To: design office
Subject: kick-off, one-tonne hydraulic welding positioner

Our customers are small fabrication shops that weld frames, housings and tanks to order, seldom two alike. Their welders crane each piece over several times to get a seam flat. They need a three-axis hydraulic welding positioner, which lifts, tilts and turns the work. We expect 60 a year, at a middle price.

What it must do:
- Carry 1,000 kg, centre of gravity up to 250 mm above the table and 200 mm off its axis.
- Hold the table level at any height from 1,050 mm or lower to 1,450 mm or higher, and tilt it upright at each of them.
- Turn work 1.8 m across clear of the frame, with the table upright at full height.
- Make the full lift, loaded, within 35 s.
- Turn endlessly at 0.2 to 1.2 rpm, steadily enough to weld on.
- Offer at least 900 mm of clamping face for the customers' M16 clamps (DIN 508 nuts, 18 mm slots).
- Take 500 A of welding return without harming its bearings.

Limits:
- 3.2 x 2.0 m of floor for everything except pedal and loose leads; 1,300 kg dry. It must not tip before it is anchored.
- Supply 400 V three-phase, 16 A.
- A burst hose, a mains failure or an emergency stop must not let the work drop, and the turning table must stop within 5 degrees. EN ISO 4413 and EN 60204-1 apply.
- Spatter and grinding dust all day. Customers have no service mechanic, so wearing parts must come from ordinary dealers.

We have a welding hall, machine shop, sheet-metal shop, paint booth and assembly bay. Foundries, forges, gear cutters, heat treaters, moulders and hydraulic and electrical dealers supply us.

## Design

**1. Load cases**

The work's centre lies 431 mm above the tilt axis (table face at 181, plus 250) and 200 mm to the side, so its greatest lever is √(431² + 200²) = 475 mm.
- Tilt: 9.81 kN x 0.475 m = 4.7 kNm, about 5.0 with the table's own weight.
- Turn, table upright: 9.81 x 0.2 = 1.96 kNm.
- Lift, boom lowest: the work hangs 1,222 + 475 = 1,697 mm ahead of the pivot. With an estimated 480 kg of head and table and 190 kg of boom, that makes 24 kNm.

**2. A boom instead of a mast**

A mast with a slide would keep the table level as it rises. For 1.8 m work it must stand 0.9 m behind the table's centre, and its long machined guides would lie in the spatter. A boom needs only two greased pivots, so I choose a boom 1,300 mm from axis to axis, pivoted 315 mm above the floor. It swings from 20 to 60 degrees and carries the level table from 941 to 1,626 mm.

The price is that lifting also tilts the table. The operator corrects this, which suits one-off work.

**3. Feet that reach past the load**

The front feet end 1,770 mm ahead of the pivot, beyond the load's 1,697, so the machine stands without anchors. Rails and cross member are 120 x 80 x 6 hollow section in S355. The power pack stands behind the base and the cabinet beside it.

**4. Two lift cylinders**

Their shortest lever, at the bottom, is 272 mm: 24 / 0.272 = 88 kN. One 80 mm bore would need 17.5 MPa, over the 16 MPa relief setting; two need 8.8. They are 80/45 x 300 and stand 560 mm apart. At relief they give 161 kN x 0.272 m = 44 kNm.

A 5 cm³ pump at 1,400 rpm gives 7 L/min, so the stroke takes 300 / 11.6 mm/s = 26 s. A 2.2 kW motor covers the 1.9 kW of oil power at relief; the loaded lift takes only 1.0.

**5. Boom arms and pivots**

Each arm is two 10 mm S355 plates, 110 mm wide overall. The far arm works hardest, because the tilt cylinder sits on its side: 14.5 kNm just outboard of the upper beam, on two plates 199 mm deep, gives 110 MPa, or 121 with the pull along the arm, against a yield of 355.

The pivots are 50 mm hardened 42CrMo4 pins in bronze bushes. Bushes wear, and a customer can't buy our own size from a dealer, so each side has two flanged catalogue bushes, 50 x 60 x 50. About 41 kN a side on 50 x 100 mm is 8 MPa. Standing on the boss, their 5 mm flanges would leave 1 of the 6 mm beside it for shims, so they sit 2 mm deep in it. Shim rings take up the welded widths.

**6. Tilting through 136 degrees**

A geared tilt would need its own large ring and brake. A cylinder uses the oil already there, so a 90/45 x 425 trunnion cylinder on the boom drives a 229 mm crank under the head. The lever is shortest, about 84 mm, at the ends of the stroke. There the cylinder pulls 76 kN x 0.084 m = 6.4 kNm against 5.0.

At relief it pushes with 102 kN, 170 mm above the middle of the upper beam. If one end took all that twist, the 120 x 80 x 10 tube would see 17.3 kNm / (2 x 70 x 110 x 10 mm³) = 112 MPa; it yields in shear at 205.

The head hangs on two C45 stub axles. About 50 kN at 25.5 mm on a 50 mm journal is 104 MPa, or about 180 at its 4 mm fillet, where C45 bears 305. Spherical plain bearings in the blocks accept what welding pulls out of line.

**7. Steady turning**

A hydraulic motor would share the pump, and its speed would sag and surge as the off-centre load goes round. I use an electric drive: 0.75 kW, a 300:1 planetary-worm reducer, and a 17-tooth pinion in a 58-tooth slewing ring of module 5.
- Speed: 1,400 / (300 x 58/17) = 1.37 rpm.
- Torque: 5.1 Nm x 1,024 x 0.45 assumed efficiency = 2.35 kNm, against 1.96.
- Pinion teeth: 16.2 kN / (50 x 5 x 0.30) = 216 MPa, in hardened 42CrMo4.

A forced fan cools the motor at low speed. The worm locks only at rest, so a 4 Nm spring-applied brake stops the motor.

**8. Table and welding current**

The table is S355, 1,000 mm across and 35 mm thick, with six T-slots. Each has a 44 mm entry for nuts. A sprung copper brush in an insulating liner runs on a bare track underneath, which gives the current a path round the slewing ring. At 500 A its face carries 1.3 A/mm² and its 12 mm stem 4.4.

**9. Holding the load**

Counterbalance valves sit on the cylinders themselves, so no hose lies between valve and load. The tilt cylinder has a double one, because its load passes over centre. Two emergency stops act on a safety relay, which drops the contactors, the valve supply and the inverter's torque. The table's brake then falls in.

**10. Hoses and cables**

Four hoses pass a trimmed window in the rear wall. Two climb over the lower boom beam to tees between the lift cylinders, and two go to the tilt cylinder. They are compact DN8 hoses, laid no tighter than R55. The tees swing with the barrels, so the short hoses hardly flex.

The table motor's lead hangs from the head and runs round the toes to the cabinet. There the welder can trip on it and spatter can burn it through, so before release it must go along the boom and out through the rear window instead; its slack at both axes has to be worked out. Five plugs of different threads cannot be swapped. Separate leads earth base, boom and head.

**11. How it is made, at 60 a year**

No casting or press tool pays at this volume.
- Frames: sawn tube and laser-cut plate, welded. Pivot bores and the seats for the bush flanges are finished after welding, since welding moves them.
- Clevises: reamed on the bench before they are welded on.
- Pins, axles: turned; running pins hardened and ground.
- Pinion shaft: turned, hobbed, hardened and ground.
- Table: flame-cut from stress-relieved plate, faced on both sides, blackened.
- Tank, cabinet, pendant: laser-cut and folded sheet.
- Bought: cylinders, valves, pump set, gearmotor, slewing ring, rolling and spherical bearings, bronze bushes, switchgear, hoses, fasteners.

**12. Assembly and service**

1. Weld, bore and paint the frames; press in bushes and spherical bearings.
2. Pin the lift cylinders to the base.
3. Lower in the boom, shim it, fit pins and keepers, and pin the rod eyes.
4. Hang the tilt cylinder.
5. Build drive and slewing ring into the head on the bench.
6. Bolt the head's bearing blocks to the arms and pin the tilt rod.
7. Fit brush and table.
8. Connect power pack, cabinet and pendant; fill, bleed and proof-load.

Grease nipples serve the pivots, tilt bearings, cylinder eyes and gear. The pump lifts out with the tank lid.

**13. Check against the brief**

| Target | Verdict |
|---|---|
| 1,000 kg at 250 / 200 mm | drives met by calculation: lift 44 of 24 kNm, tilt 6.4 of 5.0, turn 2.35 of 1.96; the cross member's strength under the lift cylinders' 88 kN isn't shown and must be worked out; proof load to be tested |
| Level from 1,050 to 1,450 mm | met: 941 to 1,626 |
| Upright at any height | met: 130 degrees at the bottom, 103 at 1,450 mm, 90 at the top with nothing over |
| 1.8 m work clear | met: its edge passes 545 mm above the floor, and the lift cylinders under it reach 350 |
| Lift in 35 s | met: 26 s before pump leakage, and still under 35 if a quarter of the flow were lost |
| 0.2 to 1.2 rpm | top speed met, 1.37; endless turning met, with no stop or lead across the joint; steadiness at 0.2 to be tested |
| 900 mm face, M16 clamps | met: 1,000 mm, 18 mm slots |
| 500 A return | to be tested |
| 3.2 x 2.0 m | met: 2.87 x 1.71, cabinet door shut |
| 1,300 kg | met on an estimate of 1,150 |
| No tipping | met: load 73 mm inside the feet |
| 400 V, 16 A | met: the motors draw about 7 A |
| Load held; table stops in 5 degrees | to be tested; 2 degrees estimated |
| EN ISO 4413, EN 60204-1 | to be assessed |
| Spatter and dust all day | missed: spatter can burn through the table motor's lead on the floor, and the bare piston rods need covers before release |
| Dealer parts | missed for the pins, pinion shaft and brush, which come from us; met for bearings, bronze bushes, seals, hoses and switchgear. Before release, the brush must change to a dealer's catalogue size, with its holder to suit; it has to be worked out for 500 A. May the pins and pinion shaft stay ours, kept in stock as spares? |
| Middle price | not costed |

Known weak spots: there are no position sensors, so a setting cannot be recalled. Table speed is open loop. Gear backlash of 0.2 mm becomes 0.7 mm at the table's rim. The last two stay open: a loaded welding trial must show whether the motor needs an encoder and the pinion a closer mesh. The model doesn't have the changes due before release yet: it still shows the table motor's lead running round the toes, the piston rods uncovered, and the brush, with its holder, in our own size.

design.py (build123d, millimetres) builds the pieces and their assembly, and ends with product, the parts list, where each made piece names the folder of its shop programs. Its other words: bodies: what moves as one, the first standing still; joins: how the copies of a body hold; joints: a tree, each at 0 in the pose drawn; loops: pins that close a linkage; couples: gears, screws, belts and cables; cables: drawn only; order: each copy with the way it comes from, and how far; show: about six seconds of the product at work; slings: cloth or cord fast to two bodies; carries: the load of its use; yearly: how many are made in a year; spec: the ratings, loads, sizes and flows of such a product; turn: leaves its place by turning; drives: what moves each axis; tools: tool points with their payload; unit: two parts of one bought reducer or screw. Part 1 of 4:

FILE: design.py
"""Three-axis hydraulic welding positioner, one tonne. x runs from the toes to the rear; the lift axis stands over x = 0."""
import math

from build123d import *


SIDES = (-1, 1)  # near, far
RATED_KG = 1000

# Base
TUBE_W, TUBE_H, RAIL_WALL, BEAM_WALL = 80, 120, 6, 8  # EN 10219 hollow section, walls
RAIL_Y, RAIL_FRONT, RAIL_REAR = 560, -1565, 120
FOOT_L, FOOT_W, FOOT_T, FOOT_X, ANCHOR_D, ANCHOR_X = 150, 120, 20, (-1695, 110), 18, 45
TOE_L, TOE_SLOPE, TOE_T = 120, 30, 5
CROSS_X = -1172
PLATFORM_FRONT, PLATFORM_T, PLATFORM_R = -265, 8, 10
PLATFORM_RIB_T = 10  # in line with the spine's walls and under the inner cheeks
PLATE_T = 20  # cheeks, lugs, clevises, head
CHEEK_Y, CHEEK_FRONT, CHEEK_KNEE, CHEEK_TOP_X, CHEEK_TOP, CHEEK_R = 590, -390, 298, -215, 435, 30
INNER_CHEEK_Y, INNER_CHEEK_FRONT, INNER_CHEEK_CUT, TOOLING_D = 440, -240, 45, 8
WALL_X, WALL_T, WINDOW_Y, WINDOW_Z, WINDOW_L, WINDOW_H = 92, 10, 290, 255, 220, 120
LUG_X, LUG_H, LUG_REACH, LUG_R, LUG_HOLE = (-1545, -105), 100, 48, 45, 36
FRAME_TOP, FRAME_MID, FRAME_IN = FOOT_T + TUBE_H, FOOT_T + TUBE_H / 2, RAIL_Y - TUBE_W / 2

# Lift axis
LIFT_Z, PIVOT_D, PIVOT_PLAY, PIVOT_L, PIVOT_OUT = 315, 50, 0.06, 194, 18
KEEPER_L, KEEPER_H, KEEPER_T, KEEPER_BITE, KEEPER_PITCH, KEEPER_PLAY = 130, 40, 10, 8, 84, 0.5
GREASE_D, GREASE_DEPTH, GREASE_CROSS, NIPPLE_D = 9, 100, 4, 10
BOSS_D, BOSS_L, BUSH_D, BUSH_FLANGE_D, BUSH_FLANGE_T, PIVOT_BUSH_L = 90, 118, 60, 68, 5, 45  # ISO 4379 bush, 50 long with its flange
BUSH_SINK, BUSH_SINK_D = 2, 70  # seat of the bush's flange in the boss
BUSH_GRIP, BUSH_BORE = 0.06, 50.06  # the bore closes to 50 H8 as the bush is pressed in
SHIM_D, SHIM_T = 62, 2.5  # DIN 988 rings, 0 to 5.5 a side to suit the welded widths of base and boom

# Boom, in its own frame: -x along its straight back, z square to it
BOOM_SLOPE, BOOM_L, BOOM_RISE = 38, 1300, 5
ARM_Y, ARM_W, ARM_T, ARM_R, ARM_KNEE, ARM_NOSE = 515, 110, 10, 70, (-840, -135), 52
RIB_X = (-335, -840, -1090)
SEAT_L, SEAT_T, SEAT_SLOPE = 160, 20, 30
LOWER_BEAM, UPPER_BEAM, BEAM_PAD = (-310, -30), (-718, -25), (110, 150)
UPPER_BEAM_WALL = 10  # the tilt cylinder twists this beam
BRACKET_HEEL, SADDLE_PLAY = 20, 1  # each trunnion bracket straddles the beam and is welded down its rear face
TRUNNION, TRUNNION_D, TRUNNION_GAP, TRUNNION_SOCKET, BRACKET_R, BRACKET_TOE = (-720, 145), 40, 160, 24, 60, 50
TRUNNION_FLANGE_D, TRUNNION_FLANGE_T, TRUNNION_PCD = 84, 10, 62
TRUNNION_BUSH_D, TRUNNION_BUSH_L = 44, 20  # ISO 3547 wrapped bush
GUSSET_L, GUSSET_H, GUSSET_T = 70, 60, 10
SHOE_H, SHOE_PITCH, SHOE_GUSSET_H = 104, 64, 36  # each trunnion bracket is set by its bolted shoe, and then welded

# Tilt bearings, across from the middle of each arm, outward
BLOCK_T, BLOCK_L, BLOCK_INNER, WEB_T, BLOCK_PITCH, BLOCK_SCREWS_Y = 16, 72, -53, 8, (124, 66), 3
BLOCK_DOWELS, DOWEL_D, DOWEL_L = ((-30, 38), (30, 38)), 12, 35
SWIVEL_D, SWIVEL_W, SWIVEL_BALL_D, SWIVEL_BALL_W, SWIVEL_GRIP = 75, 28, 66, 35, 0.03  # ISO 12240-1 GE 50
BLOCK_RELIEF_D, BLOCK_RELIEF_L, BLOCK_LIP_D = 64, 6, 53
SPACER_D, SPACER_T, SPACER_PLAY = 68, 8, 0.2  # faced to suit the welded widths of head and boom, 5 to 11

# Cylinders and their clevises
BORE, ROD_D, BARREL_D, PISTON_L, EYE_D, EYE_W, EYE_NECK, EYE_SLEEVE = 80, 45, 95, 60, 74, 34, 52, 115
ROD_THREAD, ROD_THREAD_L = 33, 45  # M33 x 2
EYE_RACE_D, EYE_RACE_W, EYE_BALL_D, EYE_BALL_W, EYE_COLLAR_D = 55, 20, 47, 38, 40  # spherical plain bearing GEM 35
LIFT_Y, LIFT_FOOT, LIFT_EYE, LIFT_CLOSED, LIFT_STROKE, LIFT_BARREL = 280, (-1060, 100), (-493, -68), 630, 300, 505
TILT_Y, TILT_CLOSED, TILT_STROKE, TILT_TAIL, TILT_NOSE, TILT_BORE, TILT_BARREL_D = 250, 357, 425, 345, 205, 90, 105
CRANK_PIN, CRANK_R = (-208, -95), 40
CRANK_ROOT, CRANK_KNEE_Z, CRANK_TOE = (-335, -80), -35, 15
PAD_L, EAR_R, EAR_GAP = 165, 45, 40
PIN_D, PIN_PLAY, PIN_HEAD_D, PIN_HEAD_T, PIN_TAIL = 35, 0.08, 50, 8, 8
PIN_FLAT, PIN_STOP_L, PIN_STOP_W, PIN_STOP_PLAY = 19, 36, 12, 0.5  # a welded stop at the head's flat keeps each pin from turning
CLIP_GROOVE_D, CLIP_GROOVE_W, CLIP_T, CLIP_FLOAT = 33, 1.6, 1.5, 0.8  # DIN 471 35 x 1.5
PORT_D, PORT_PITCH, PORT_DEPTH = 18, 1.5, 12  # ISO 6149 M18 x 1.5
HOSE_D, HOSE_END_L, FERRULE_D = 15, 48, 21  # ISO 11237 R17 compact hose DN8, 21 MPa, which bends to R55
LIFT_VALVE_X, TILT_VALVE_X, VALVE_L, VALVE_W, VALVE_H, VALVE_PORTS = 385, -170, 90, 50, 50, 44
TEE_ARM, TEES = 18, ((-541, 0, 342), (-525, 0, 255))

# Head, about the tilt axis
HEAD_FRONT, HEAD_CORNER, HEAD_REAR, HEAD_BOTTOM, HEAD_TOP, HEAD_SIDE_TOP = -355, -239, 297, -96, 86, 102
HEAD_Y, FRONT_HALF, FRONT_T, FRONT_R, FRONT_ANGLE = 426, 295, 8, 10, 50
BACK_T, ROD_NOTCH_W, ROD_NOTCH_H = 10, 80, 65
STRINGER_Y, STRINGER_FRONT, STRINGER_NOSE, STRINGER_BELLY = 336, -295, 50, 70  # they carry the inner ends of the axles
AXLE_SPIGOT_D, AXLE_SPIGOT_L, AXLE_COLLAR_D, AXLE_COLLAR_L, AXLE_CENTRE_D = 70, 100, 88, 32, 8
AXLE_STEP_D, AXLE_STEP_R, JOURNAL_R, AXLE_NOSE_D, AXLE_LEAD = 70, 3, 4, 49.5, 3
DECK_EYES = (300, 740)  # four M8 holes for lifting eyes

# Table and its drive
TABLE_D, TABLE_T, TABLE_EDGE, TABLE_RECESS, CENTRE_D, CENTRE_DEPTH = 1000, 35, 2, 3, 80, 10
SLOTS, SLOT_FROM, SLOT_TO, SLOT_ENTRY = 6, 215, 445, 44  # the entry passes the 28 x 28 foot of a DIN 508 nut or DIN 787 bolt
SLOT_W, SLOT_HEAD_W, SLOT_HEAD_H, SLOT_DEPTH = 18, 30, 12, 30  # DIN 650 T-slot 18
RINGS, RING_LINE_W, RING_LINE_DEPTH, FIXTURE_R = (200, 400, 600, 800, 960), 2, 0.6, 350  # centring rings and M8 holes
SLEW_D, SLEW_SPLIT, SLEW_H, SLEW_OUTER_H, SLEW_INNER_H, SLEW_SEAT = 470, 380, 65, 55, 60, 2
SLEW_SCREWS, SLEW_OUTER_PCD, SLEW_INNER_PCD = 12, 432, 338
M12_CLEAR, M12_SINK_D, M12_SINK = 13.5, 20, 13
MODULE, RING_TEETH, PINION_TEETH, PINION_W, BACKLASH, PINION_X = 5, 58, 17, 50, 0.1, 100  # each wheel is thinned by BACKLASH
BEARING_BORE, BEARING_D, BEARING_W, BEARING_FLOAT, COLLAR_D, COLLAR_H = 50, 90, 28, 1, 60, 8  # sealed 22210; the reducer locates the shaft
SHAFT_D, HUB_D, KEY_W, KEY_H, KEY_L, KEY_DEPTH, END_WASHER_D, END_WASHER_T = 47, 42, 12, 8, 100, 5, 60, 8  # DIN 6885 key
LOCK_WASHER_T = 2
GEAR_NIPPLE_AT = (0, 145)  # under the ring's teeth
HOUSING_D, HOUSING_FLANGE, HOUSING_WAIST, HOUSING_PILOT, HOUSING_BORE, HOUSING_PCD = 200, 18, 116, 110, 80, 165
WORM_Z, WORM_CENTRES, WORM_FACE, WORM_HUB, WORM_SPIGOT, WORM_HALF, PLANET_L, REDUCTION = -115, 110, 72, 77, 130, 112, 50, 300
TURN_MOTOR = dict(flange=120, flange_t=12, neck=120, d=156, length=237, box=98, reach=124)  # IEC 80 B14
PUMP_MOTOR = dict(flange=250, flange_t=13, neck=160, d=200, length=335, box=105, reach=155)  # IEC 100 B5
MOTOR_EYE_Z, RATING_PLATE, RATING_PLATE_Z = -135, (44, 76), -130
BLOWER_D, BLOWER_H = 108, 30  # the table motor's own fan
BRAKE_D, BRAKE_H = 87, 36  # its spring-applied brake, on the rear end shield under the cowl

# Welding return
BRUSH_Y, HOLDER_D, HOLDER_TAIL_D, HOLDER_Z, HOLDER_L, HOLDER_TAIL = -168, 36, 24, 29, 99, 19
LINER_D, LINER_TAIL_D, LINER_FLOOR, LINER_OUT = 28, 18, 4, 2
BRUSH_D, BRUSH_HEAD, BRUSH_STEM_D, BRUSH_L, BRUSH_THREAD = 22, 34, 12, 146, 24
SPRING_D, SPRING_WIRE, SPRING_COILS, SPRING_FREE = 20, 2, 9, 78
TRACK_W, TRACK_DEPTH = 32, 0.5  # bare track under the table
TAB_L, TAB_H, TAB_T, TAB_AT, TAB_BOLT = 72, 42, 6, (-197, 65), (-14, -7)

# Riveted plates: length, height, centre
SIGN, DATA_PLATE, BADGE, CHART = (500, 115, (0, -27)), (152, 92, (-154, 11)), (255, 122, (-811, -15)), (220, 148, (-272, 220))
LABEL_T, RIVET_D, RIVET_L, RIVET_IN, RIVET_DEPTH = 1, 3, 6, 6, 7

# Power pack, about the middle of its floor space
TANK_AT, TANK_L, TANK_W, TANK_H, TANK_T, TANK_LEG, TANK_ARCH, TANK_FLOOR = (795, 230), 530, 640, 602, 3, 110, 185, 200
RIM_OUT, RIM_IN, RIM_T, SKIRT_H, GASKET_T, LID_OUT, LID_T, LID_SCREW_IN = 35, 55, 8, 30, 2, 10, 8, 32
PUMP_AT, PUMP_PCD, BELL_D, BELL_FLANGE_T, BELL_L = (80, -109), 215, 176, 20, 100
BREATHER_AT, BULKHEAD_AT, LID_TAP = (-140, -205), (-55, -46), 24
FILTER_AT, FILTER_D, FILTER_PITCH, FILTER_FLANGE_T = (160, 140), 56, 90, 7
LID_SPACER_T, BELL_SPACER_T, SEAL_T = 1.6, 1.5, 1  # washers in the gaskets stop their squeeze at 20 and 25%
POST_AT, POST_W, POST_H, SHELF_L, SHELF_PITCH = (-23, 170), 50, 162, 130, 96
MANIFOLD_L, MANIFOLD_W, MANIFOLD_H, STATION_PITCH, STATION_Y, GAUGE_AT = 140, 170, 95, 56, 20, (58, -68)
VALVE_SCREWS, VALVE_GRIP = (40.5, 31), 70  # ISO 4401 size 03
GLASS_Y, GLASS_Z, GLASS_PITCH, DRAIN_AT, DRAIN_BOSS_D, DRAIN_BOSS_T = 20, 450, 127, (0, -250), 44, 10
HOOK_Y, HOOK_Z, HOOK_T = 240, 505, 10

# Cabinet, from the middle of its lower back edge; the door faces away from the machine
CABINET_AT, CABINET_W, CABINET_D, CABINET_H, SHEET_T, CABINET_LIP = (-611, 725), 600, 245, 500, 1.5, 20
PLINTH_H, PLINTH_T, PLINTH_SCREWS, DOOR_D, DOOR_GAP = 100, 3, (520, 160), 20, 1
DOOR_RIM_H, DOOR_SEAL_W, DOOR_SEAL_T = 16, 14, 5  # the rim squeezes the foam by 30%
DOOR_STOP_AT, RESET_AT, EXIT_AT = (110, 160), (30, 160), (-160, 130)
ISOLATOR_AT, ISOLATOR_W, ISOLATOR_PITCH = (120, 350), 64, 48
# No plug fits another's socket: place on the cabinet, coupling thread and poles of each
CONNECTORS = {"Pendant": ((200, 200), 36, 19), "Valve": ((74, 200), 22, 7), "Pedal": ((200, 148), 18, 4), "Pump": ((137, 148), 26, 4), "Turn": ((74, 148), 30, 10)}
MAINS_GLAND_AT, GLAND_D, BOND_GLAND_AT, BOND_GLAND_D = (137, 200), 20, (200, 280), 12
PANEL_HOLE, PANEL_THREAD = 22.5, 22  # IEC 60947-5-1 mounting hole
PANEL_W, PANEL_H, PANEL_T, PANEL_GAP, PANEL_SCREWS, PANEL_SCREW_Z = 540, 440, 2, 10, (394, 200), 281
FAN_AT, FAN_W, FAN_PITCH, VENT_D = (110, 150), 120, 105, 112
AIR_FILTER_W, AIR_FILTER_T, MAT_D, MAT_T, LOUVRE_W, LOUVRE_STEP = 130, 12, 116, 9, 7, 11
HINGE_Z, HINGE_L, HINGE_HOLES, KNUCKLE_R, LOCK_X = (90, 410), 50, (20, 30), 3.5, -255
STRAP_FOOT, STRAP_EYE, STRAP_BIGHT, STRAP_D = (-40, 150), (-40, -130), 215, 3  # on the floor and on the door
SHELL_CLIPS, DOOR_CLIPS = ((190, 130), (190, 400)), ((230, -120), (230, 130))
DIN_RAILS, DIN_L, DIN_X = (150, 0, -165), 300, -15
DUCTS_Z, INVERTER_AT, TRANSFORMER_AT = (78, -85), (190, 31), (-218, 20)
INVERTER_HOLES, TRANSFORMER_HOLES, CLINCH_D = ((0, -70), (0, 70)), ((0, -50), (0, 50)), 5.4
PANEL_EARTH_AT, SHELL_EARTH_AT, DOOR_EARTH_AT, STUD_D, STUD_L, LUG_TAIL = (-215, -165), (205, 200), (230, -50), 6, 10, 20
BASE_BONDS, BOOM_BONDS, HEAD_BOND = ((550, 250), (520, 370)), ((-200, 515), (-1000, 495)), (61, -35)  # bare studs that earth the three weldments

# Pendant and pedal
PENDANT_AT, PENDANT_TURN, PENDANT_L, PENDANT_W, PENDANT_H, PENDANT_POSTS = (-712, 889), -60, 184, 112, 68, (160, 90)
GUARD_L, GUARD_W, GUARD_D, GUARD_R, GUARD_Z, STAY_X, STAY_W, STAY_T = 208, 140, 8, 16, 92, 55, 14, 3
STOP_AT, KNOB_AT, SWITCHES_AT, DISPLAY_AT, DISPLAY_CUT = (-48, -22), (-48, 25), ((2, -34), (2, 0), (2, 34)), (52, 0), (27, 46)
PENDANT_EARTH_AT = (-30, 25)
PEDAL_AT, HOOD_W, HOOD_L, HOOD_H, HOOD_T = (-100, 1700), 260, 170, 130, 3
MAINS_PLUG_AT, MAINS_PLUG_D, MAINS_PLUG_L = (-100, 1120), 62, 130

MOTOR_LEAD_D, MAINS_LEAD_D, CONTROL_LEAD_D, BOND_D, WIRE_D, COIL_AT, COIL_R = 14, 13, 11, 5, 4, (-1240, 1300), 190

# Switchgear on the DIN rails: width, height, shoulder, depth, poles, nose
BREAKER, CONTACTOR, PHASE_MONITOR = (54, 81, 50, 70, 3, 45), (45, 77, 62, 86, 4, 40), (36, 80, 50, 72, 3, 45)
RELAY, POWER_SUPPLY, TERMINAL_ROW = (27, 72, 30, 64, 3, 28), (70, 90, 42, 55, 4, 45), (200, 48, 34, 40, 20, 14)
MOTOR_BREAKER, INVERTER_SIZE, TRANSFORMER_SIZE = (45, 89, 56, 72, 3, 45), (68, 128, 128), (96, 84, 60)
SAFETY_MODULE = (22.5, 99, 84, 110, 3, 50)


def polar(r, angle, about=(0, 0)):
    return about[0] + r * math.cos(math.radians(angle)), about[1] + r * math.sin(math.radians(angle))


def circle_of(pcd, count, start=0, about=(0, 0)):
    return [polar(pcd / 2, start + 360 * k / count, about) for k in range(count)]


def grid_of(pitch, about=(0, 0)):
    return [(about[0] + i * pitch[0] / 2, about[1] + j * pitch[1] / 2) for i in SIDES for j in SIDES]


def rivets_of(label):
    return grid_of((label[0] - 2 * RIVET_IN, label[1] - 2 * RIVET_IN), label[2])


def tangent(point, centre, r, hand):
    """Where a line from point touches a circle; hand 1 is counter-clockwise from the point."""
    bearing = math.degrees(math.atan2(point[1] - centre[1], point[0] - centre[0]))
    return polar(r, bearing + hand * math.degrees(math.acos(r / math.dist(point, centre))), centre)


# Places worked out from the sizes
TILT_AXIS = polar(BOOM_L, 180 - BOOM_RISE)
AXIS_HEIGHT = BLOCK_T + BOSS_D / 2
SEAT_MID = polar(AXIS_HEIGHT + SEAT_T, SEAT_SLOPE - 90, TILT_AXIS)
SEAT_REAR, SEAT_FRONT = polar(SEAT_L / 2, SEAT_SLOPE, SEAT_MID), polar(-SEAT_L / 2, SEAT_SLOPE, SEAT_MID)
ARM_STEP = polar((SEAT_REAR[1] - ARM_R) / math.cos(math.radians(SEAT_SLOPE)), SEAT_SLOPE - 90, SEAT_REAR)
ARM_CHIN, ARM_HEEL = polar(ARM_NOSE, SEAT_SLOPE - 90, SEAT_FRONT), tangent(ARM_KNEE, (0, 0), ARM_R, 1)
ARM_GAP, BEAM_L = ARM_W - 2 * ARM_T, 2 * ARM_Y - ARM_W
UPPER_BEAM_L, BLOCK_SCREWS = BEAM_L - 2 * ARM_T, grid_of(BLOCK_PITCH, (0, BLOCK_SCREWS_Y))
KEEPER_DROP = PIVOT_D / 2 - KEEPER_BITE + KEEPER_H / 2
KEEPER_HOLES = [(s * KEEPER_PITCH / 2, LIFT_Z - KEEPER_DROP) for s in SIDES]
PIN_GRIP = EAR_GAP + 2 * PLATE_T
HEAD_IN, DECK_Z = HEAD_Y - PLATE_T, HEAD_TOP - PLATE_T
SWIVEL_Y, SWIVEL_SEAT_L = ARM_Y + BLOCK_INNER + BLOCK_L / 2, (BLOCK_L + SWIVEL_W) / 2
JOURNAL_FROM, JOURNAL_TO = SWIVEL_Y - SWIVEL_BALL_W / 2 - SPACER_T - HEAD_Y, SWIVEL_Y + SWIVEL_BALL_W / 2 - HEAD_Y
AXLE_END = SWIVEL_Y + BLOCK_L / 2 - 1 - HEAD_Y
SLEW_Z = HEAD_TOP - SLEW_SEAT
TABLE_Z = SLEW_Z + SLEW_H - TABLE_RECESS
GEAR_CENTRES = MODULE * (RING_TEETH - PINION_TEETH) / 2
PINION_ANGLE = -math.degrees(math.acos(PINION_X / GEAR_CENTRES))
PINION_AT = polar(GEAR_CENTRES, PINION_ANGLE)
HOUSING_L = SLEW_Z - WORM_Z - WORM_FACE
HOUSING_SCREWS = circle_of(HOUSING_PCD, 4, PINION_ANGLE + 45, PINION_AT)
HUB_L = 2 * WORM_HUB - 4  # the shaft ends short of the hollow shaft, so that the washer draws it down
SHAFT_SEAT = HUB_L + SLEW_Z - BEARING_W - WORM_Z - WORM_HUB
PINION_FROM = SHAFT_SEAT + BEARING_W + COLLAR_H
LINER_Z = HOLDER_TAIL + LINER_FLOOR
SPRING_Z = HOLDER_Z + LINER_Z + LINER_FLOOR
BRUSH_X, BRUSH_TOP = HEAD_FRONT - TAB_T - HOLDER_D / 2, TABLE_Z + TRACK_DEPTH
TRACK_R = math.hypot(BRUSH_X, BRUSH_Y)
SPRING_L = BRUSH_TOP - BRUSH_HEAD - SPRING_Z
LID_Z = TANK_H + RIM_T + LID_SPACER_T
LID_TOP = LID_Z + LID_T
LID_HALF = (TANK_L / 2 - LID_SCREW_IN, TANK_W / 2 - LID_SCREW_IN)
LID_SCREWS = [(i * LID_HALF[0] / 3, j * LID_HALF[1] / 3) for i in (-3, -1, 1, 3) for j in (-3, -1, 1, 3) if 3 in (abs(i), abs(j))]
PUMP_BOLTS, FILTER_BOLTS = circle_of(PUMP_PCD, 4, 45, PUMP_AT), circle_of(FILTER_PITCH, 2, 0, FILTER_AT)
PLINTH_HOLES = grid_of(PLINTH_SCREWS, (0, CABINET_D / 2))
PANEL_STUDS = grid_of(PANEL_SCREWS, (0, PANEL_SCREW_Z - CABINET_H / 2))
RAIL_SCREWS = [(DIN_X + s * (DIN_L / 2 - 8), z) for z in DIN_RAILS for s in SIDES]
UNIT_SCREWS = [(at[0] + x, at[1] + z) for at, holes in ((INVERTER_AT, INVERTER_HOLES), (TRANSFORMER_AT, TRANSFORMER_HOLES)) for x, z in holes]
HINGE_Y = CABINET_D + DOOR_GAP / 2
FRAME_SCREWS, DOOR_SCREWS = [[(HINGE_Y + s * HINGE_HOLES[0] / 2, z + e * HINGE_HOLES[1] / 2) for z in HINGE_Z for e in SIDES] for s in SIDES]
LOW, HIGH = (Align.CENTER, Align.CENTER, Align.MIN), (Align.CENTER, Align.CENTER, Align.MAX)


# Features that many pieces share
def drilled(points, d, top, depth=None):
    """Holes down from z = top in the part that is being built."""
    with BuildPart() as drills:
        with Locations(*[(x, y, top) for x, y in points]):
            Cylinder(d / 2, depth or top, align=HIGH)
    return drills.part


def hollow_section(length, wall, w=TUBE_W, h=TUBE_H):
    with BuildPart() as tube:
        with BuildSketch(Plane.YZ):
            RectangleRounded(w, h, 2 * wall)
            RectangleRounded(w - 2 * wall, h - 2 * wall, wall, mode=Mode.SUBTRACT)
        extrude(amount=length)
    return tube.part


def flat_bar(length, width, t, corner=0):
    with BuildPart() as bar:
        with BuildSketch():
            RectangleRounded(length, width, corner) if corner else Rectangle(length, width)
        extrude(amount=t)
    return bar.part


def folded(outside, t, r):
    """Section of folded sheet; outside runs counter-clockwise along its outer face."""
    with BuildSketch() as section:
        with BuildLine():
            FilletPolyline(*outside, radius=r + t)
            offset(amount=t, side=Side.LEFT)
        make_face()
    return section.sketch


def tray(length, width, depth, t):
    """A sheet with four edges folded up."""
    with BuildPart() as pan:
        for plane, span, run in ((Plane.XZ, length, width), (Plane.YZ, width, length)):
            with BuildSketch(plane):
                add(folded([(-span / 2, depth), (-span / 2, 0), (span / 2, 0), (span / 2, depth)], t, t))
            extrude(amount=run / 2 - 2 * t, both=True)
    return pan.part


def ear(first, last, centre, r, hole, t=PLATE_T, root=()):
    """A plate that runs from first, clockwise round a bored eye, to last, and back along root."""
    with BuildPart() as plate:
        with BuildSketch():
            Polygon(first, tangent(first, centre, r, -1), centre, tangent(last, centre, r, 1), last, *root, align=None)
            with Locations(centre):
                Circle(r)
                Circle(hole / 2, mode=Mode.SUBTRACT)
        extrude(amount=t, dir=(0, 0, 1))
    return plate.part


def turned(*outline):
    """A round piece about z, from the (diameter, z) corners of its half section."""
    with BuildPart() as piece:
        with BuildSketch(Plane.XZ):
            Polygon(*[(d / 2, z) for d, z in outline], align=None)
        revolve(axis=Axis.Z)
    return piece.part


def washer(bore, outside, t):
    return turned((bore, 0), (outside, 0), (outside, t), (bore, t))


def involute_wheel(teeth, tip_r, root_r, thinning, phase=0):
    """Outline of 20 degree teeth, the first one pointing along phase."""
    pitch_r = MODULE * teeth / 2
    base_r = pitch_r * math.cos(math.radians(20))
    involute = lambda r: math.tan(a := math.acos(min(base_r / r, 1))) - a
    half = lambda r: math.degrees((math.pi * MODULE / 2 - thinning) / (2 * pitch_r) + involute(pitch_r) - involute(r))
    foot = max(base_r, root_r)
    radii = [foot + (tip_r - foot) * (k / 5) ** 1.5 for k in range(6)]
    with BuildSketch() as wheel:
        with BuildLine():
            for k in range(teeth):
                mid, step = phase + 360 * k / teeth, 360 / teeth
                for s in SIDES:
                    Spline(*[polar(r, mid + s * half(r)) for r in radii])
                    if root_r < foot:
                        Line(polar(root_r, mid + s * half(foot)), polar(foot, mid + s * half(foot)))
                ThreePointArc(*[polar(tip_r, mid + s * half(tip_r)) for s in (-1, 0, 1)])
                ThreePointArc(*[polar(root_r, mid + a) for a in (half(foot), step / 2, step - half(foot))])
        make_face()
    return wheel.sketch


def aim(origin, way, x_dir=None):
    return Location(Plane(origin=origin, x_dir=x_dir, z_dir=way))


def tapped(ports, d=PORT_D, depth=PORT_DEPTH + 2):
    """Blind holes at (point, way out)."""
    with BuildPart() as holes:
        with Locations(*[aim(at, way) for at, way in ports]):
            Cylinder(d / 2, depth, align=HIGH)
    return holes.part


# ---------------------------------------------------------------- base
def toe_top(x):
    return TUBE_H / 2 + x * math.tan(math.radians(TOE_SLOPE))


TOE_DROP, TOE_NOSE = TOE_T / math.cos(math.radians(TOE_SLOPE)), TOE_T - TOE_L


def make_rail():
    length = RAIL_REAR - RAIL_FRONT
    with BuildPart() as rail:
        with Locations((TOE_NOSE, 0, 0)):
            add(hollow_section(length - TOE_NOSE, RAIL_WALL))
        with BuildSketch(Plane.XZ) as side:
            Polygon((length, -TUBE_H), (length, toe_top(length) - TOE_DROP), (TOE_NOSE, toe_top(TOE_NOSE) - TOE_DROP), (TOE_NOSE, -TUBE_H), align=None)
            fillet(side.vertices().group_by(Axis.X)[0].sort_by(Axis.Y)[-1], TOE_T)
        extrude(amount=TUBE_W, both=True, mode=Mode.INTERSECT)  # the sloping toe
    return rail.part


def make_cross_member():
    return hollow_section(2 * FRAME_IN, RAIL_WALL)


def make_spine():
    return hollow_section(PLATFORM_FRONT - CROSS_X - TUBE_W / 2, RAIL_WALL)


def make_toe_cap():
    with BuildPart() as cap:
        with BuildSketch(Plane.XZ):
            add(folded([(0, toe_top(0)), (-TOE_L, toe_top(-TOE_L)), (-TOE_L, -TUBE_H / 2)], TOE_T, TOE_T))
        extrude(amount=TUBE_W / 2, both=True)
    return cap.part


def make_rail_cap():
    with BuildPart() as cap:
        add(flat_bar(TUBE_W - RAIL_WALL, TUBE_H - RAIL_WALL, TOE_T, 1.5 * RAIL_WALL))
        add(drilled([(0, -TUBE_H / 3)], 6, TOE_T), mode=Mode.SUBTRACT)  # vent
    return cap.part


def make_foot():
    with BuildPart() as foot:
        add(flat_bar(FOOT_L, FOOT_W, FOOT_T, 4))
        add(drilled([(ANCHOR_X, 0)], ANCHOR_D, FOOT_T), mode=Mode.SUBTRACT)
    return foot.part


def make_platform():
    with BuildPart() as platform:
        with BuildSketch(Plane.XZ):
            add(folded([(RAIL_REAR, 0), (RAIL_REAR, TUBE_H), (PLATFORM_FRONT, TUBE_H), (PLATFORM_FRONT, 0)], PLATFORM_T, PLATFORM_R))
        extrude(amount=FRAME_IN, both=True)
    return platform.part


def make_platform_rib():
    with BuildPart() as rib:
        with BuildSketch() as outline:
            with Locations(((PLATFORM_FRONT + RAIL_REAR) / 2, 0)):
                Rectangle(RAIL_REAR - PLATFORM_FRONT - 2 * PLATFORM_T, TUBE_H - PLATFORM_T, align=(Align.CENTER, Align.MIN))
            chamfer(outline.vertices().group_by(Axis.Y)[-1], PLATFORM_R + 2)
        extrude(amount=PLATFORM_RIB_T)
    return rib.part


def make_rear_wall():
    with BuildPart() as wall:
        with BuildSketch():
            with Locations((0, FRAME_TOP)):
                Rectangle(2 * CHEEK_Y - PLATE_T, CHEEK_TOP - FRAME_TOP, align=(Align.CENTER, Align.MIN))
            with Locations((WINDOW_Y, WINDOW_Z)):
                SlotOverall(WINDOW_L, WINDOW_H, mode=Mode.SUBTRACT)  # the hoses pass here
        extrude(amount=WALL_T)
    return wall.part


def make_cheek():
    with BuildPart() as cheek:
        with BuildSketch() as outline:
            Polygon((CHEEK_FRONT, FRAME_TOP), (RAIL_REAR, FRAME_TOP), (RAIL_REAR, CHEEK_TOP), (CHEEK_TOP_X, CHEEK_TOP), (CHEEK_FRONT, CHEEK_KNEE), align=None)
            fillet(outline.vertices().group_by(Axis.Y)[-1], CHEEK_R)
        extrude(amount=PLATE_T)
        add(drilled([(0, LIFT_Z)], PIVOT_D, PLATE_T), mode=Mode.SUBTRACT)
        add(drilled(KEEPER_HOLES, 12, PLATE_T), mode=Mode.SUBTRACT)
    return cheek.part


def riveted(part, label, top):
    with BuildPart() as plate:
        add(part)
        add(drilled(rivets_of(label), RIVET_D, top, RIVET_DEPTH), mode=Mode.SUBTRACT)
    return plate.part


def make_chart_cheek():
    return riveted(make_cheek(), CHART, PLATE_T)


def make_inner_cheek():
    with BuildPart() as cheek:
        with BuildSketch() as outline:
            Polygon((INNER_CHEEK_FRONT, FRAME_TOP), (WALL_X, FRAME_TOP), (WALL_X, CHEEK_TOP), (INNER_CHEEK_FRONT, CHEEK_TOP), align=None)
            chamfer(outline.vertices().group_by(Axis.Y)[-1].sort_by(Axis.X)[0], INNER_CHEEK_CUT)  # clears the lower boom beam
        extrude(amount=PLATE_T)
        add(drilled(KEEPER_HOLES, TOOLING_D, PLATE_T), mode=Mode.SUBTRACT)  # tooling holes
        add(drilled([(0, LIFT_Z)], PIVOT_D, PLATE_T), mode=Mode.SUBTRACT)
    return cheek.part


def make_lifting_lug():
    return ear((0, LUG_H / 2), (0, -LUG_H / 2), (LUG_REACH, 0), LUG_R, LUG_HOLE)


def make_clevis_pad():
    return flat_bar(PAD_L, TUBE_H, PLATE_T, 3)


FOOT_EAR_PIN = (LIFT_FOOT[0] - CROSS_X - TUBE_W / 2 - PLATE_T, LIFT_FOOT[1] - FRAME_MID)
BOOM_EAR_PIN = (LIFT_EYE[0] - LOWER_BEAM[0] + TUBE_W / 2 + PLATE_T, LIFT_EYE[1] - LOWER_BEAM[1])
EAR_ROOT = TUBE_H / 2 - 8


def make_foot_ear():
    return ear((0, EAR_ROOT), (0, -EAR_ROOT), FOOT_EAR_PIN, EAR_R, PIN_D)


def make_keeper():
    with BuildPart() as keeper:
        add(flat_bar(KEEPER_L, KEEPER_H, KEEPER_T, 5))
        add(drilled([(s * KEEPER_PITCH / 2, 0) for s in SIDES], M12_CLEAR, KEEPER_T), mode=Mode.SUBTRACT)
    return keeper.part


PIVOT_CHAMFER, NIPPLE_TAP = 2, 10
KEEPER_SLOT = (PIVOT_L - PIVOT_OUT - KEEPER_PLAY, PIVOT_L - PIVOT_OUT + KEEPER_T + KEEPER_PLAY)
GREASE_CROSS_Z = PIVOT_L - GREASE_DEPTH + 3


def make_pivot_pin():
    with BuildPart() as pin:
        Cylinder((PIVOT_D - PIVOT_PLAY) / 2, PIVOT_L, align=LOW)
        chamfer(pin.edges().filter_by(GeomType.CIRCLE), PIVOT_CHAMFER)
        with Locations((PIVOT_D - KEEPER_BITE - KEEPER_PLAY, 0, KEEPER_SLOT[0])):
            Box(PIVOT_D, PIVOT_D, KEEPER_SLOT[1] - KEEPER_SLOT[0], align=LOW, mode=Mode.SUBTRACT)
        add(drilled([(0, 0)], GREASE_D, PIVOT_L, GREASE_DEPTH), mode=Mode.SUBTRACT)
        add(drilled([(0, 0)], NIPPLE_D, PIVOT_L, NIPPLE_TAP), mode=Mode.SUBTRACT)
        add(tapped([((PIVOT_D / 2, 0, GREASE_CROSS_Z), (1, 0, 0))], GREASE_CROSS, PIVOT_D / 2), mode=Mode.SUBTRACT)  # opens between the bushes
    return pin.part


CLIP_Z = PIN_GRIP + CLIP_FLOAT
PIN_L = PIN_GRIP + PIN_TAIL


def make_cylinder_pin():
    with BuildPart() as pin:
        Cylinder(PIN_HEAD_D / 2, PIN_HEAD_T, align=HIGH)
        Cylinder((PIN_D - PIN_PLAY) / 2, PIN_L, align=LOW)
        ends = pin.edges().filter_by(GeomType.CIRCLE).group_by(Axis.Z)
        chamfer(ends[0] + ends[-1], 1.5)
        with BuildSketch(Plane.XY.offset(CLIP_Z)):
            Circle(PIN_D)
            Circle(CLIP_GROOVE_D / 2, mode=Mode.SUBTRACT)
        extrude(amount=CLIP_GROOVE_W, mode=Mode.SUBTRACT)
        with Locations((PIN_FLAT + PIN_HEAD_D / 2, 0, 0)):
            Box(PIN_HEAD_D, PIN_HEAD_D, PIN_HEAD_T, align=HIGH, mode=Mode.SUBTRACT)
    return pin.part


def make_pin_stop():
    return flat_bar(PIN_STOP_W, PIN_STOP_L, PIN_HEAD_T, 2)


# ---------------------------------------------------------------- boom
def make_arm_plate():
    with BuildPart() as plate:
        with BuildSketch():
            with BuildLine():
                Polyline((0, ARM_R), ARM_STEP, SEAT_REAR, SEAT_FRONT, ARM_CHIN, ARM_KNEE, ARM_HEEL)
                ThreePointArc(ARM_HEEL, (ARM_R, 0), (0, ARM_R))
            make_face()
            Circle(BOSS_D / 2 + 0.2, mode=Mode.SUBTRACT)
        extrude(amount=ARM_T, dir=(0, 0, 1))
    return plate.part


def make_badge_arm_plate():
    return riveted(make_arm_plate(), BADGE, ARM_T)


def make_arm_back():
    return flat_bar(-ARM_STEP[0], ARM_GAP, ARM_T)


def rib_height(x):
    (x0, z0), (x1, z1) = (ARM_HEEL, ARM_KNEE) if x > ARM_KNEE[0] else (ARM_KNEE, ARM_CHIN)
    return round(ARM_R - ARM_T - z0 - (z1 - z0) * (x - x0) / (x1 - x0)) - 3


def make_rear_rib():
    return flat_bar(ARM_GAP, rib_height(RIB_X[0]), ARM_T)


def make_knee_rib():
    return flat_bar(ARM_GAP, rib_height(RIB_X[1]), ARM_T)


def make_front_rib():
    return flat_bar(ARM_GAP, rib_height(RIB_X[2]), ARM_T)


def make_arm_nose():
    return flat_bar(ARM_GAP, ARM_NOSE, ARM_T)


def block_plate(t, screw_d):
    with BuildPart() as plate:
        add(flat_bar(SEAT_L, ARM_W, t, 3))
        add(drilled(BLOCK_SCREWS, screw_d, t), mode=Mode.SUBTRACT)
        add(drilled(BLOCK_DOWELS, DOWEL_D, t), mode=Mode.SUBTRACT)
    return plate.part


def make_block_seat():
    return block_plate(SEAT_T, 12)


def make_block_base():
    return block_plate(BLOCK_T, M12_CLEAR)


def make_block_web():
    centre, r = (0, BOSS_D / 2), BOSS_D / 2
    with BuildPart() as web:
        with BuildSketch():
            Polygon((r / 2, 0), (SEAT_L / 2 - 2, 0), (SEAT_L / 2 - 2, 5), polar(r + 4, 42, centre), centre, align=None)
            with Locations(centre):
                Circle(r, mode=Mode.SUBTRACT)
        extrude(amount=WEB_T)
    return web.part


def make_pivot_boss():
    with BuildPart() as boss:
        Cylinder(BOSS_D / 2, BOSS_L, align=LOW)
        Cylinder(BUSH_D / 2, BOSS_L, align=LOW, mode=Mode.SUBTRACT)
        chamfer(boss.edges().filter_by(GeomType.CIRCLE), 1)
        for top in (BUSH_SINK, BOSS_L):
            add(drilled([(0, 0)], BUSH_SINK_D, top, BUSH_SINK), mode=Mode.SUBTRACT)
    return boss.part


def make_block_barrel():
    with BuildPart() as barrel:
        Cylinder(BOSS_D / 2, BLOCK_L, align=LOW)
        add(drilled([(0, 0)], BLOCK_LIP_D, BLOCK_L), mode=Mode.SUBTRACT)
        add(drilled([(0, 0)], BLOCK_RELIEF_D, SWIVEL_SEAT_L + BLOCK_RELIEF_L), mode=Mode.SUBTRACT)
        add(drilled([(0, 0)], SWIVEL_D - SWIVEL_GRIP, SWIVEL_SEAT_L), mode=Mode.SUBTRACT)  # the bearing stops on this shoulder
        ends = barrel.edges().filter_by(GeomType.CIRCLE).group_by(Axis.Z)
        chamfer(ends[0] + ends[-1], 1)
        add(tapped([((BOSS_D / 2, 0, BLOCK_L / 2), (1, 0, 0))], NIPPLE_D, BOSS_D / 2), mode=Mode.SUBTRACT)
    return barrel.part


def make_pivot_bush():
    with BuildPart() as bush:
        Cylinder(BUSH_FLANGE_D / 2, BUSH_FLANGE_T, align=HIGH)
        Cylinder((BUSH_D + BUSH_GRIP) / 2, PIVOT_BUSH_L, align=LOW)
        Cylinder(BUSH_BORE / 2, 3 * PIVOT_BUSH_L, mode=Mode.SUBTRACT)
        ends = bush.edges().filter_by(GeomType.CIRCLE).group_by(Axis.Z)
        chamfer(ends[0] + ends[-1], 1)
    return bush.part


def make_boom_beam():
    return hollow_section(BEAM_L, BEAM_WALL)


SHOES_Y = [TILT_Y + s * (TRUNNION_GAP / 2 + PLATE_T + GUSSET_L / 2) for s in SIDES]
SHOE_HOLES = [(0, s * SHOE_PITCH / 2) for s in SIDES]
SHOE_TAPS = [(UPPER_BEAM_L / 2 + y, TUBE_W / 2, z) for y in SHOES_Y for _, z in SHOE_HOLES]


def make_upper_beam():
    with BuildPart() as beam:
        add(hollow_section(UPPER_BEAM_L, UPPER_BEAM_WALL))
        add(tapped([(p, (0, 1, 0)) for p in SHOE_TAPS], 12, UPPER_BEAM_WALL), mode=Mode.SUBTRACT)
    return beam.part


def make_beam_pad():
    return flat_bar(*BEAM_PAD, ARM_T, 5)


def make_boom_ear():
    return ear((0, -EAR_ROOT), (0, EAR_ROOT), BOOM_EAR_PIN, EAR_R, PIN_D)


TRUNNION_SCREWS = circle_of(TRUNNION_PCD, 4, 45, TRUNNION)
BEAM_FRONT, BEAM_TOP = UPPER_BEAM[0] - TUBE_W / 2, UPPER_BEAM[1] + TUBE_H / 2


def make_trunnion_bracket():
    saddle, corner = TUBE_W + SADDLE_PLAY, 2 * UPPER_BEAM_WALL
    low, toe, heel = BEAM_TOP - TUBE_H + corner, BEAM_FRONT - BRACKET_TOE, BEAM_FRONT + saddle + BRACKET_HEEL
    with BuildPart() as bracket:
        root = [(BEAM_FRONT, UPPER_BEAM[1]), (BEAM_FRONT, low), (toe + 15, low)]
        add(ear((toe, UPPER_BEAM[1]), (heel, UPPER_BEAM[1]), TRUNNION, BRACKET_R, TRUNNION_D, root=root))
        with BuildSketch():
            with Locations((BEAM_FRONT, BEAM_TOP)):
                RectangleRounded(saddle, TUBE_H, corner, align=(Align.MIN, Align.MAX))
        extrude(amount=PLATE_T, mode=Mode.SUBTRACT)
        add(drilled(TRUNNION_SCREWS, 8, PLATE_T), mode=Mode.SUBTRACT)
    return bracket.part


def gusset(height):
    with BuildPart() as plate:
        with BuildSketch():
            Polygon((0, 0), (GUSSET_L, 0), (GUSSET_L, GUSSET_T), (GUSSET_T, height), (0, height), align=None)
        extrude(amount=GUSSET_T)
    return plate.part


def make_bracket_gusset():
    return gusset(GUSSET_H)


def make_shoe_gusset():
    return gusset(SHOE_GUSSET_H)


def make_bracket_shoe():
    with BuildPart() as shoe:
        add(flat_bar(GUSSET_L, SHOE_H, GUSSET_T, 2))
        add(drilled(SHOE_HOLES, M12_CLEAR, GUSSET_T), mode=Mode.SUBTRACT)
    return shoe.part


TRUNNION_PIN_L = PLATE_T + TRUNNION_SOCKET


def make_trunnion_pin():
    with BuildPart() as pin:
        Cylinder(TRUNNION_FLANGE_D / 2, TRUNNION_FLANGE_T, align=HIGH)
        Cylinder((TRUNNION_D - PIVOT_PLAY) / 2, TRUNNION_PIN_L, align=LOW)
        ends = pin.edges().filter_by(GeomType.CIRCLE).group_by(Axis.Z)
        chamfer(ends[0] + ends[-1], 1.5)
        add(drilled(circle_of(TRUNNION_PCD, 4, 45), 9, 0, TRUNNION_FLANGE_T), mode=Mode.SUBTRACT)
    return pin.part


# ---------------------------------------------------------------- head
def make_head_side():
    with BuildPart() as side:
        with BuildSketch() as outline:
            Polygon((HEAD_CORNER, HEAD_BOTTOM), (HEAD_REAR, HEAD_BOTTOM), (HEAD_REAR, HEAD_SIDE_TOP), (HEAD_CORNER, HEAD_SIDE_TOP), align=None)
            fillet(outline.vertices().group_by(Axis.Y)[-1].sort_by(Axis.X)[0], HEAD_SIDE_TOP - HEAD_TOP)
        extrude(amount=PLATE_T)
        add(drilled([(0, 0)], AXLE_SPIGOT_D, PLATE_T), mode=Mode.SUBTRACT)
    return side.part


def make_data_head_side():
    return riveted(make_head_side(), DATA_PLATE, PLATE_T)


TAB_HOLE = (TAB_AT[0] + TAB_BOLT[0], TAB_AT[1] + TAB_BOLT[1])


def make_head_front():
    x = HEAD_CORNER - FRONT_T * math.sin(math.radians(FRONT_ANGLE))
    y = FRONT_HALF + (x - HEAD_FRONT) * math.tan(math.radians(FRONT_ANGLE))
    with BuildPart() as front:
        with BuildSketch(Plane.XY.offset(HEAD_BOTTOM)):
            add(folded([(x, y), (HEAD_FRONT, FRONT_HALF), (HEAD_FRONT, -FRONT_HALF), (x, -y)], FRONT_T, FRONT_R))
        extrude(amount=HEAD_TOP - HEAD_BOTTOM, dir=(0, 0, 1))
        add(tapped([((HEAD_FRONT, *p), (-1, 0, 0)) for p in rivets_of(SIGN)], RIVET_D, FRONT_T), mode=Mode.SUBTRACT)
        add(tapped([((HEAD_FRONT, *TAB_HOLE), (-1, 0, 0))], 8, FRONT_T), mode=Mode.SUBTRACT)
    return front.part


def make_head_back():
    with BuildPart() as back:
        with BuildSketch():
            with Locations((0, HEAD_BOTTOM)):
                Rectangle(2 * HEAD_IN, DECK_Z - HEAD_BOTTOM, align=(Align.CENTER, Align.MIN))
            with Locations((TILT_Y, HEAD_BOTTOM)):
                RectangleRounded(ROD_NOTCH_W, 2 * ROD_NOTCH_H, 20, mode=Mode.SUBTRACT)  # for the tilt rod, head leaning back
        extrude(amount=BACK_T)
    return back.part


def make_head_stringer():
    rear = HEAD_REAR - BACK_T
    with BuildPart() as stringer:
        with BuildSketch():
            Polygon((STRINGER_FRONT, DECK_Z), (STRINGER_FRONT, DECK_Z - STRINGER_NOSE), (-STRINGER_BELLY, -STRINGER_BELLY), (rear, -STRINGER_BELLY), (rear, DECK_Z), align=None)  # the crank pin passes under its nose
            Circle(AXLE_SPIGOT_D / 2, mode=Mode.SUBTRACT)
        extrude(amount=BACK_T)
    return stringer.part


SEAT_D, SEAT_INNER_D = SLEW_D + 0.1, SLEW_SPLIT - 2


def make_deck():
    lean = math.radians(FRONT_ANGLE)
    front, half = HEAD_FRONT + FRONT_T, FRONT_HALF - FRONT_T * math.tan(lean / 2)
    corner = front + (HEAD_IN - half) / math.tan(lean)
    with BuildPart() as deck:
        with BuildSketch() as outline:
            Polygon((front, -half), (corner, -HEAD_IN), (HEAD_REAR, -HEAD_IN), (HEAD_REAR, HEAD_IN), (corner, HEAD_IN), (front, half), align=None)
            fillet(outline.vertices().group_by(Axis.X)[0], FRONT_R + 2)
        extrude(amount=PLATE_T)
        with BuildSketch(Plane.XY.offset(PLATE_T)):
            Circle(SEAT_D / 2)
            Circle(SEAT_INNER_D / 2, mode=Mode.SUBTRACT)
        extrude(amount=-SLEW_SEAT, mode=Mode.SUBTRACT)  # seat and pilot of the slewing ring
        add(drilled(circle_of(SLEW_OUTER_PCD, SLEW_SCREWS, 15), 12, PLATE_T), mode=Mode.SUBTRACT)
        add(drilled([PINION_AT], HOUSING_PILOT, PLATE_T), mode=Mode.SUBTRACT)
        add(drilled(HOUSING_SCREWS, M12_CLEAR, PLATE_T), mode=Mode.SUBTRACT)
        add(drilled(HOUSING_SCREWS, M12_SINK_D, PLATE_T, M12_SINK), mode=Mode.SUBTRACT)
        add(drilled(grid_of(DECK_EYES), 8, PLATE_T), mode=Mode.SUBTRACT)
        add(drilled([GEAR_NIPPLE_AT], NIPPLE_D, PLATE_T), mode=Mode.SUBTRACT)
    return deck.part


def make_crank_ear():
    knee = (CRANK_PIN[0] + CRANK_R, CRANK_KNEE_Z)  # leaves room for the rod eye's sleeve
    return ear(knee, (CRANK_ROOT[0], DECK_Z), CRANK_PIN, CRANK_R, PIN_D, root=[(CRANK_ROOT[1], DECK_Z), (CRANK_ROOT[1], DECK_Z - CRANK_TOE)])


def make_stub_axle():
    journal = PIVOT_D + SWIVEL_GRIP
    with BuildPart() as axle:
        Cylinder((AXLE_SPIGOT_D - PIVOT_PLAY) / 2, AXLE_SPIGOT_L, align=HIGH)
        for d, to in ((AXLE_COLLAR_D, AXLE_COLLAR_L), (AXLE_STEP_D, JOURNAL_FROM), (journal, JOURNAL_TO + 1), (AXLE_NOSE_D, AXLE_END)):
            Cylinder(d / 2, to, align=LOW)
        with Locations((0, 0, JOURNAL_TO + 1)):
            Cone(journal / 2, AXLE_NOSE_D / 2, AXLE_LEAD, align=LOW)  # leads the bearing on
        for z, r in ((AXLE_COLLAR_L, AXLE_STEP_R), (JOURNAL_FROM, JOURNAL_R)):
            fillet(axle.edges().filter_by(GeomType.CIRCLE).filter_by_position(Axis.Z, z - 0.1, z + 0.1).sort_by(SortBy.RADIUS)[0], r)
        ends = axle.edges().filter_by(GeomType.CIRCLE).group_by(Axis.Z)
        chamfer(ends[0] + ends[-1], 1.5)
        with Locations((0, 0, AXLE_END)):
            Cone(0, AXLE_CENTRE_D / 2, AXLE_CENTRE_D / 2 / math.tan(math.radians(30)), align=HIGH, mode=Mode.SUBTRACT)  # centre hole
    return axle.part


SPACER_BORE, SPACER_SINK = PIVOT_D + SPACER_PLAY, JOURNAL_R + 0.5


def make_axle_spacer():
    with BuildPart() as spacer:
        add(washer(SPACER_BORE, SPACER_D, SPACER_T))
        chamfer(spacer.edges().filter_by(GeomType.CIRCLE).group_by(Axis.Z)[0].sort_by(SortBy.RADIUS)[0], SPACER_SINK)  # clears the journal's fillet
    return spacer.part


HOUSING_TOP, HOUSING_FIT, SPIGOT_H, DRIVER_D = HOUSING_L - (SLEW_Z - DECK_Z), 0.16, 5, 21

def make_pinion_housing():
    with BuildPart() as housing:
        Cylinder(HOUSING_D / 2, HOUSING_TOP, align=LOW)
        with BuildSketch(Plane.XY.offset(HOUSING_FLANGE)):
            Circle(HOUSING_D)
            Circle(HOUSING_WAIST / 2, mode=Mode.SUBTRACT)
        extrude(amount=HOUSING_TOP - 2 * HOUSING_FLANGE, mode=Mode.SUBTRACT)
        Cylinder((HOUSING_PILOT - HOUSING_FIT) / 2, HOUSING_L, align=LOW)
        add(drilled([(0, 0)], HOUSING_BORE, HOUSING_L), mode=Mode.SUBTRACT)
        add(drilled([(0, 0)], BEARING_D, HOUSING_L, BEARING_W + BEARING_FLOAT), mode=Mode.SUBTRACT)
        add(drilled([(0, 0)], WORM_SPIGOT, SPIGOT_H), mode=Mode.SUBTRACT)
        ends = housing.edges().filter_by(GeomType.CIRCLE).group_by(Axis.Z)
        chamfer(ends[0] + ends[-1], 1)
        add(drilled(circle_of(HOUSING_PCD, 4, 45), 12, HOUSING_TOP, HOUSING_FLANGE), mode=Mode.SUBTRACT)
        add(drilled(circle_of(HOUSING_PCD, 4), DRIVER_D, HOUSING_TOP, HOUSING_FLANGE), mode=Mode.SUBTRACT)  # the driver reaches the lower screws
        add(drilled(circle_of(HOUSING_PCD, 4), M12_CLEAR, HOUSING_FLANGE), mode=Mode.SUBTRACT)
    return housing.part


SHAFT_TAP, SHAFT_DRILL, SEAT_GRIP, HUB_PLAY = 28, 36, 0.03, 0.04
PINION_TIP_D, PINION_ROOT_D, ROOT_FILLET = MODULE * (PINION_TEETH + 2), MODULE * (PINION_TEETH - 2.5), 2.4


def make_pinion_shaft():
    with BuildPart() as shaft:
        shoulders = (0, HUB_L, SHAFT_SEAT, SHAFT_SEAT + BEARING_W, PINION_FROM)
        for d, foot, top in zip((HUB_D - HUB_PLAY, SHAFT_D, BEARING_BORE + SEAT_GRIP, COLLAR_D), shoulders, shoulders[1:]):
            with Locations((0, 0, foot)):
                Cylinder(d / 2, top - foot, align=LOW)
        rims = shaft.edges().filter_by(GeomType.CIRCLE).group_by(Axis.Z)
        chamfer([rims[0][0], rims[2].sort_by(SortBy.RADIUS)[-1]], 0.8)
        with BuildSketch(Plane.XY.offset(PINION_FROM)) as teeth:
            add(involute_wheel(PINION_TEETH, PINION_TIP_D / 2, PINION_ROOT_D / 2, BACKLASH))
            fillet([v for v in teeth.vertices() if math.hypot(v.X, v.Y) < PINION_ROOT_D / 2 + 0.01], ROOT_FILLET)
        extrude(amount=PINION_W, dir=(0, 0, 1))
        with BuildSketch(Plane.YZ.offset(HUB_D / 2 - KEY_DEPTH)):
            with Locations((0, HUB_L / 2)):
                SlotOverall(KEY_L, KEY_W, rotation=90)
        extrude(amount=KEY_H, mode=Mode.SUBTRACT)
        add(drilled([(0, 0)], 10.2, SHAFT_DRILL), mode=Mode.SUBTRACT)
        add(drilled([(0, 0)], 12, SHAFT_TAP), mode=Mode.SUBTRACT)
    return shaft.part


def make_end_washer():
    return washer(M12_CLEAR, END_WASHER_D, END_WASHER_T)


TABLE_PILOT_D = SLEW_SPLIT - 4 + 0.1
TABLE_SCREWS, FIXTURE_HOLES = circle_of(SLEW_INNER_PCD, SLEW_SCREWS, 15), circle_of(2 * FIXTURE_R, SLOTS, 180 / SLOTS)


def make_table():
    run = SLOT_TO - SLOT_FROM
    with BuildPart() as table:
        Cylinder(TABLE_D / 2, TABLE_T, align=LOW)
        chamfer(table.edges().filter_by(GeomType.CIRCLE).sort_by(Axis.Z)[-1], TABLE_EDGE)
        with BuildSketch(Plane.XY.offset(TABLE_T)):
            for d in reversed(RINGS):
                Circle((d + RING_LINE_W) / 2)
                Circle((d - RING_LINE_W) / 2, mode=Mode.SUBTRACT)
        extrude(amount=-RING_LINE_DEPTH, mode=Mode.SUBTRACT)
        for width, height in ((SLOT_W, SLOT_DEPTH), (SLOT_HEAD_W, SLOT_HEAD_H)):
            with BuildSketch(Plane.XY.offset(TABLE_T - SLOT_DEPTH)):
                with PolarLocations(SLOT_FROM + run / 2, SLOTS):
                    SlotCenterToCenter(run, width)
            extrude(amount=height, mode=Mode.SUBTRACT)
        add(drilled(circle_of(2 * SLOT_TO, SLOTS), SLOT_ENTRY, TABLE_T, SLOT_DEPTH), mode=Mode.SUBTRACT)  # the T-nuts drop in here
        add(drilled([(0, 0)], CENTRE_D, TABLE_T, CENTRE_DEPTH), mode=Mode.SUBTRACT)
        add(drilled([(0, 0)], TABLE_PILOT_D, TABLE_RECESS), mode=Mode.SUBTRACT)
        with BuildSketch():
            Circle(TRACK_R + TRACK_W / 2)
            Circle(TRACK_R - TRACK_W / 2, mode=Mode.SUBTRACT)
        extrude(amount=TRACK_DEPTH, mode=Mode.SUBTRACT)  # the brush runs here
        add(drilled(TABLE_SCREWS, M12_CLEAR, TABLE_T), mode=Mode.SUBTRACT)
        add(drilled(TABLE_SCREWS, M12_SINK_D, TABLE_T, M12_SINK), mode=Mode.SUBTRACT)
        add(drilled(FIXTURE_HOLES, 8, TABLE_T), mode=Mode.SUBTRACT)
    return table.part


def make_brush_holder():
    with BuildPart() as holder:
        Cylinder(HOLDER_D / 2, HOLDER_L, align=LOW)
        with BuildSketch():
            Circle(HOLDER_D)
            Circle(HOLDER_TAIL_D / 2, mode=Mode.SUBTRACT)
        extrude(amount=HOLDER_TAIL, mode=Mode.SUBTRACT)
        add(drilled([(0, 0)], LINER_TAIL_D + 0.5, HOLDER_L), mode=Mode.SUBTRACT)
        add(drilled([(0, 0)], LINER_D, HOLDER_L, HOLDER_L - LINER_Z), mode=Mode.SUBTRACT)
        chamfer(holder.edges().group_by(Axis.Z)[-1], 0.5)
    return holder.part


def make_brush_tab():
    with BuildPart() as tab:
        add(flat_bar(TAB_L, TAB_H, TAB_T, 3))
        add(drilled([TAB_BOLT], 9, TAB_T), mode=Mode.SUBTRACT)
    return tab.part


LINER_GRIP, BRUSH_PLAY = 0.08, 0.2


def make_brush_liner():
    with BuildPart() as liner:
        Cylinder((LINER_D + LINER_GRIP) / 2, HOLDER_L - LINER_Z, align=LOW)
        chamfer(liner.edges().group_by(Axis.Z)[0], 0.5)
        Cylinder(LINER_TAIL_D / 2, LINER_Z + LINER_OUT, align=HIGH)
        add(drilled([(0, 0)], BRUSH_STEM_D + 0.5, HOLDER_L, 2 * HOLDER_L), mode=Mode.SUBTRACT)
        add(drilled([(0, 0)], BRUSH_D, HOLDER_L, HOLDER_L - LINER_FLOOR), mode=Mode.SUBTRACT)
    return liner.part


def make_brush():
    with BuildPart() as brush:
        Cylinder(BRUSH_STEM_D / 2, BRUSH_L, align=HIGH)  # ends in the M12 stud for the welding return
        Cylinder((BRUSH_D - BRUSH_PLAY) / 2, BRUSH_HEAD, align=HIGH)
        ends = brush.edges().filter_by(GeomType.CIRCLE).group_by(Axis.Z)
        chamfer(ends[0] + ends[-1], 1)
    return brush.part


def make_brush_spring():
    return turned((SPRING_D - 2 * SPRING_WIRE, 0), (SPRING_D, 0), (SPRING_D, SPRING_L), (SPRING_D - 2 * SPRING_WIRE, SPRING_L))


def label_plate(label):
    with BuildPart() as plate:
        with BuildSketch():
            with Locations(label[2]):
                RectangleRounded(label[0], label[1], 2)
            with Locations(*rivets_of(label)):
                Circle(RIVET_D / 2 + 0.2, mode=Mode.SUBTRACT)
        extrude(amount=LABEL_T)
    return plate.part


def make_warning_sign():
    return label_plate(SIGN)


def make_data_plate():
    return label_plate(DATA_PLATE)


def make_badge():
    return label_plate(BADGE)


def make_load_chart():
    return label_plate(CHART)


# ---------------------------------------------------------------- power pack
def corner_sheet(length, width, height, t=TANK_T):
    """Two sides of a box; a second copy, turned half round, closes it."""
    with BuildPart() as sheet:
        with BuildSketch():
            add(folded([(-length / 2, width / 2 - t), (-length / 2, -width / 2), (length / 2, -width / 2)], t, t))
        extrude(amount=height, dir=(0, 0, 1))
    return sheet.part


GLASS_HOLES = [(GLASS_Y, GLASS_Z + s * GLASS_PITCH / 2) for s in SIDES]


def make_tank_back():
    with BuildPart() as wall:
        add(corner_sheet(TANK_L, TANK_W, TANK_H))
        for plane, span in ((Plane.XZ, TANK_L), (Plane.YZ, TANK_W)):
            with BuildSketch(plane):
                RectangleRounded(span - 2 * TANK_LEG, 2 * TANK_ARCH, 10)
            extrude(amount=TANK_W, both=True, mode=Mode.SUBTRACT)  # leaves the legs
    return wall.part
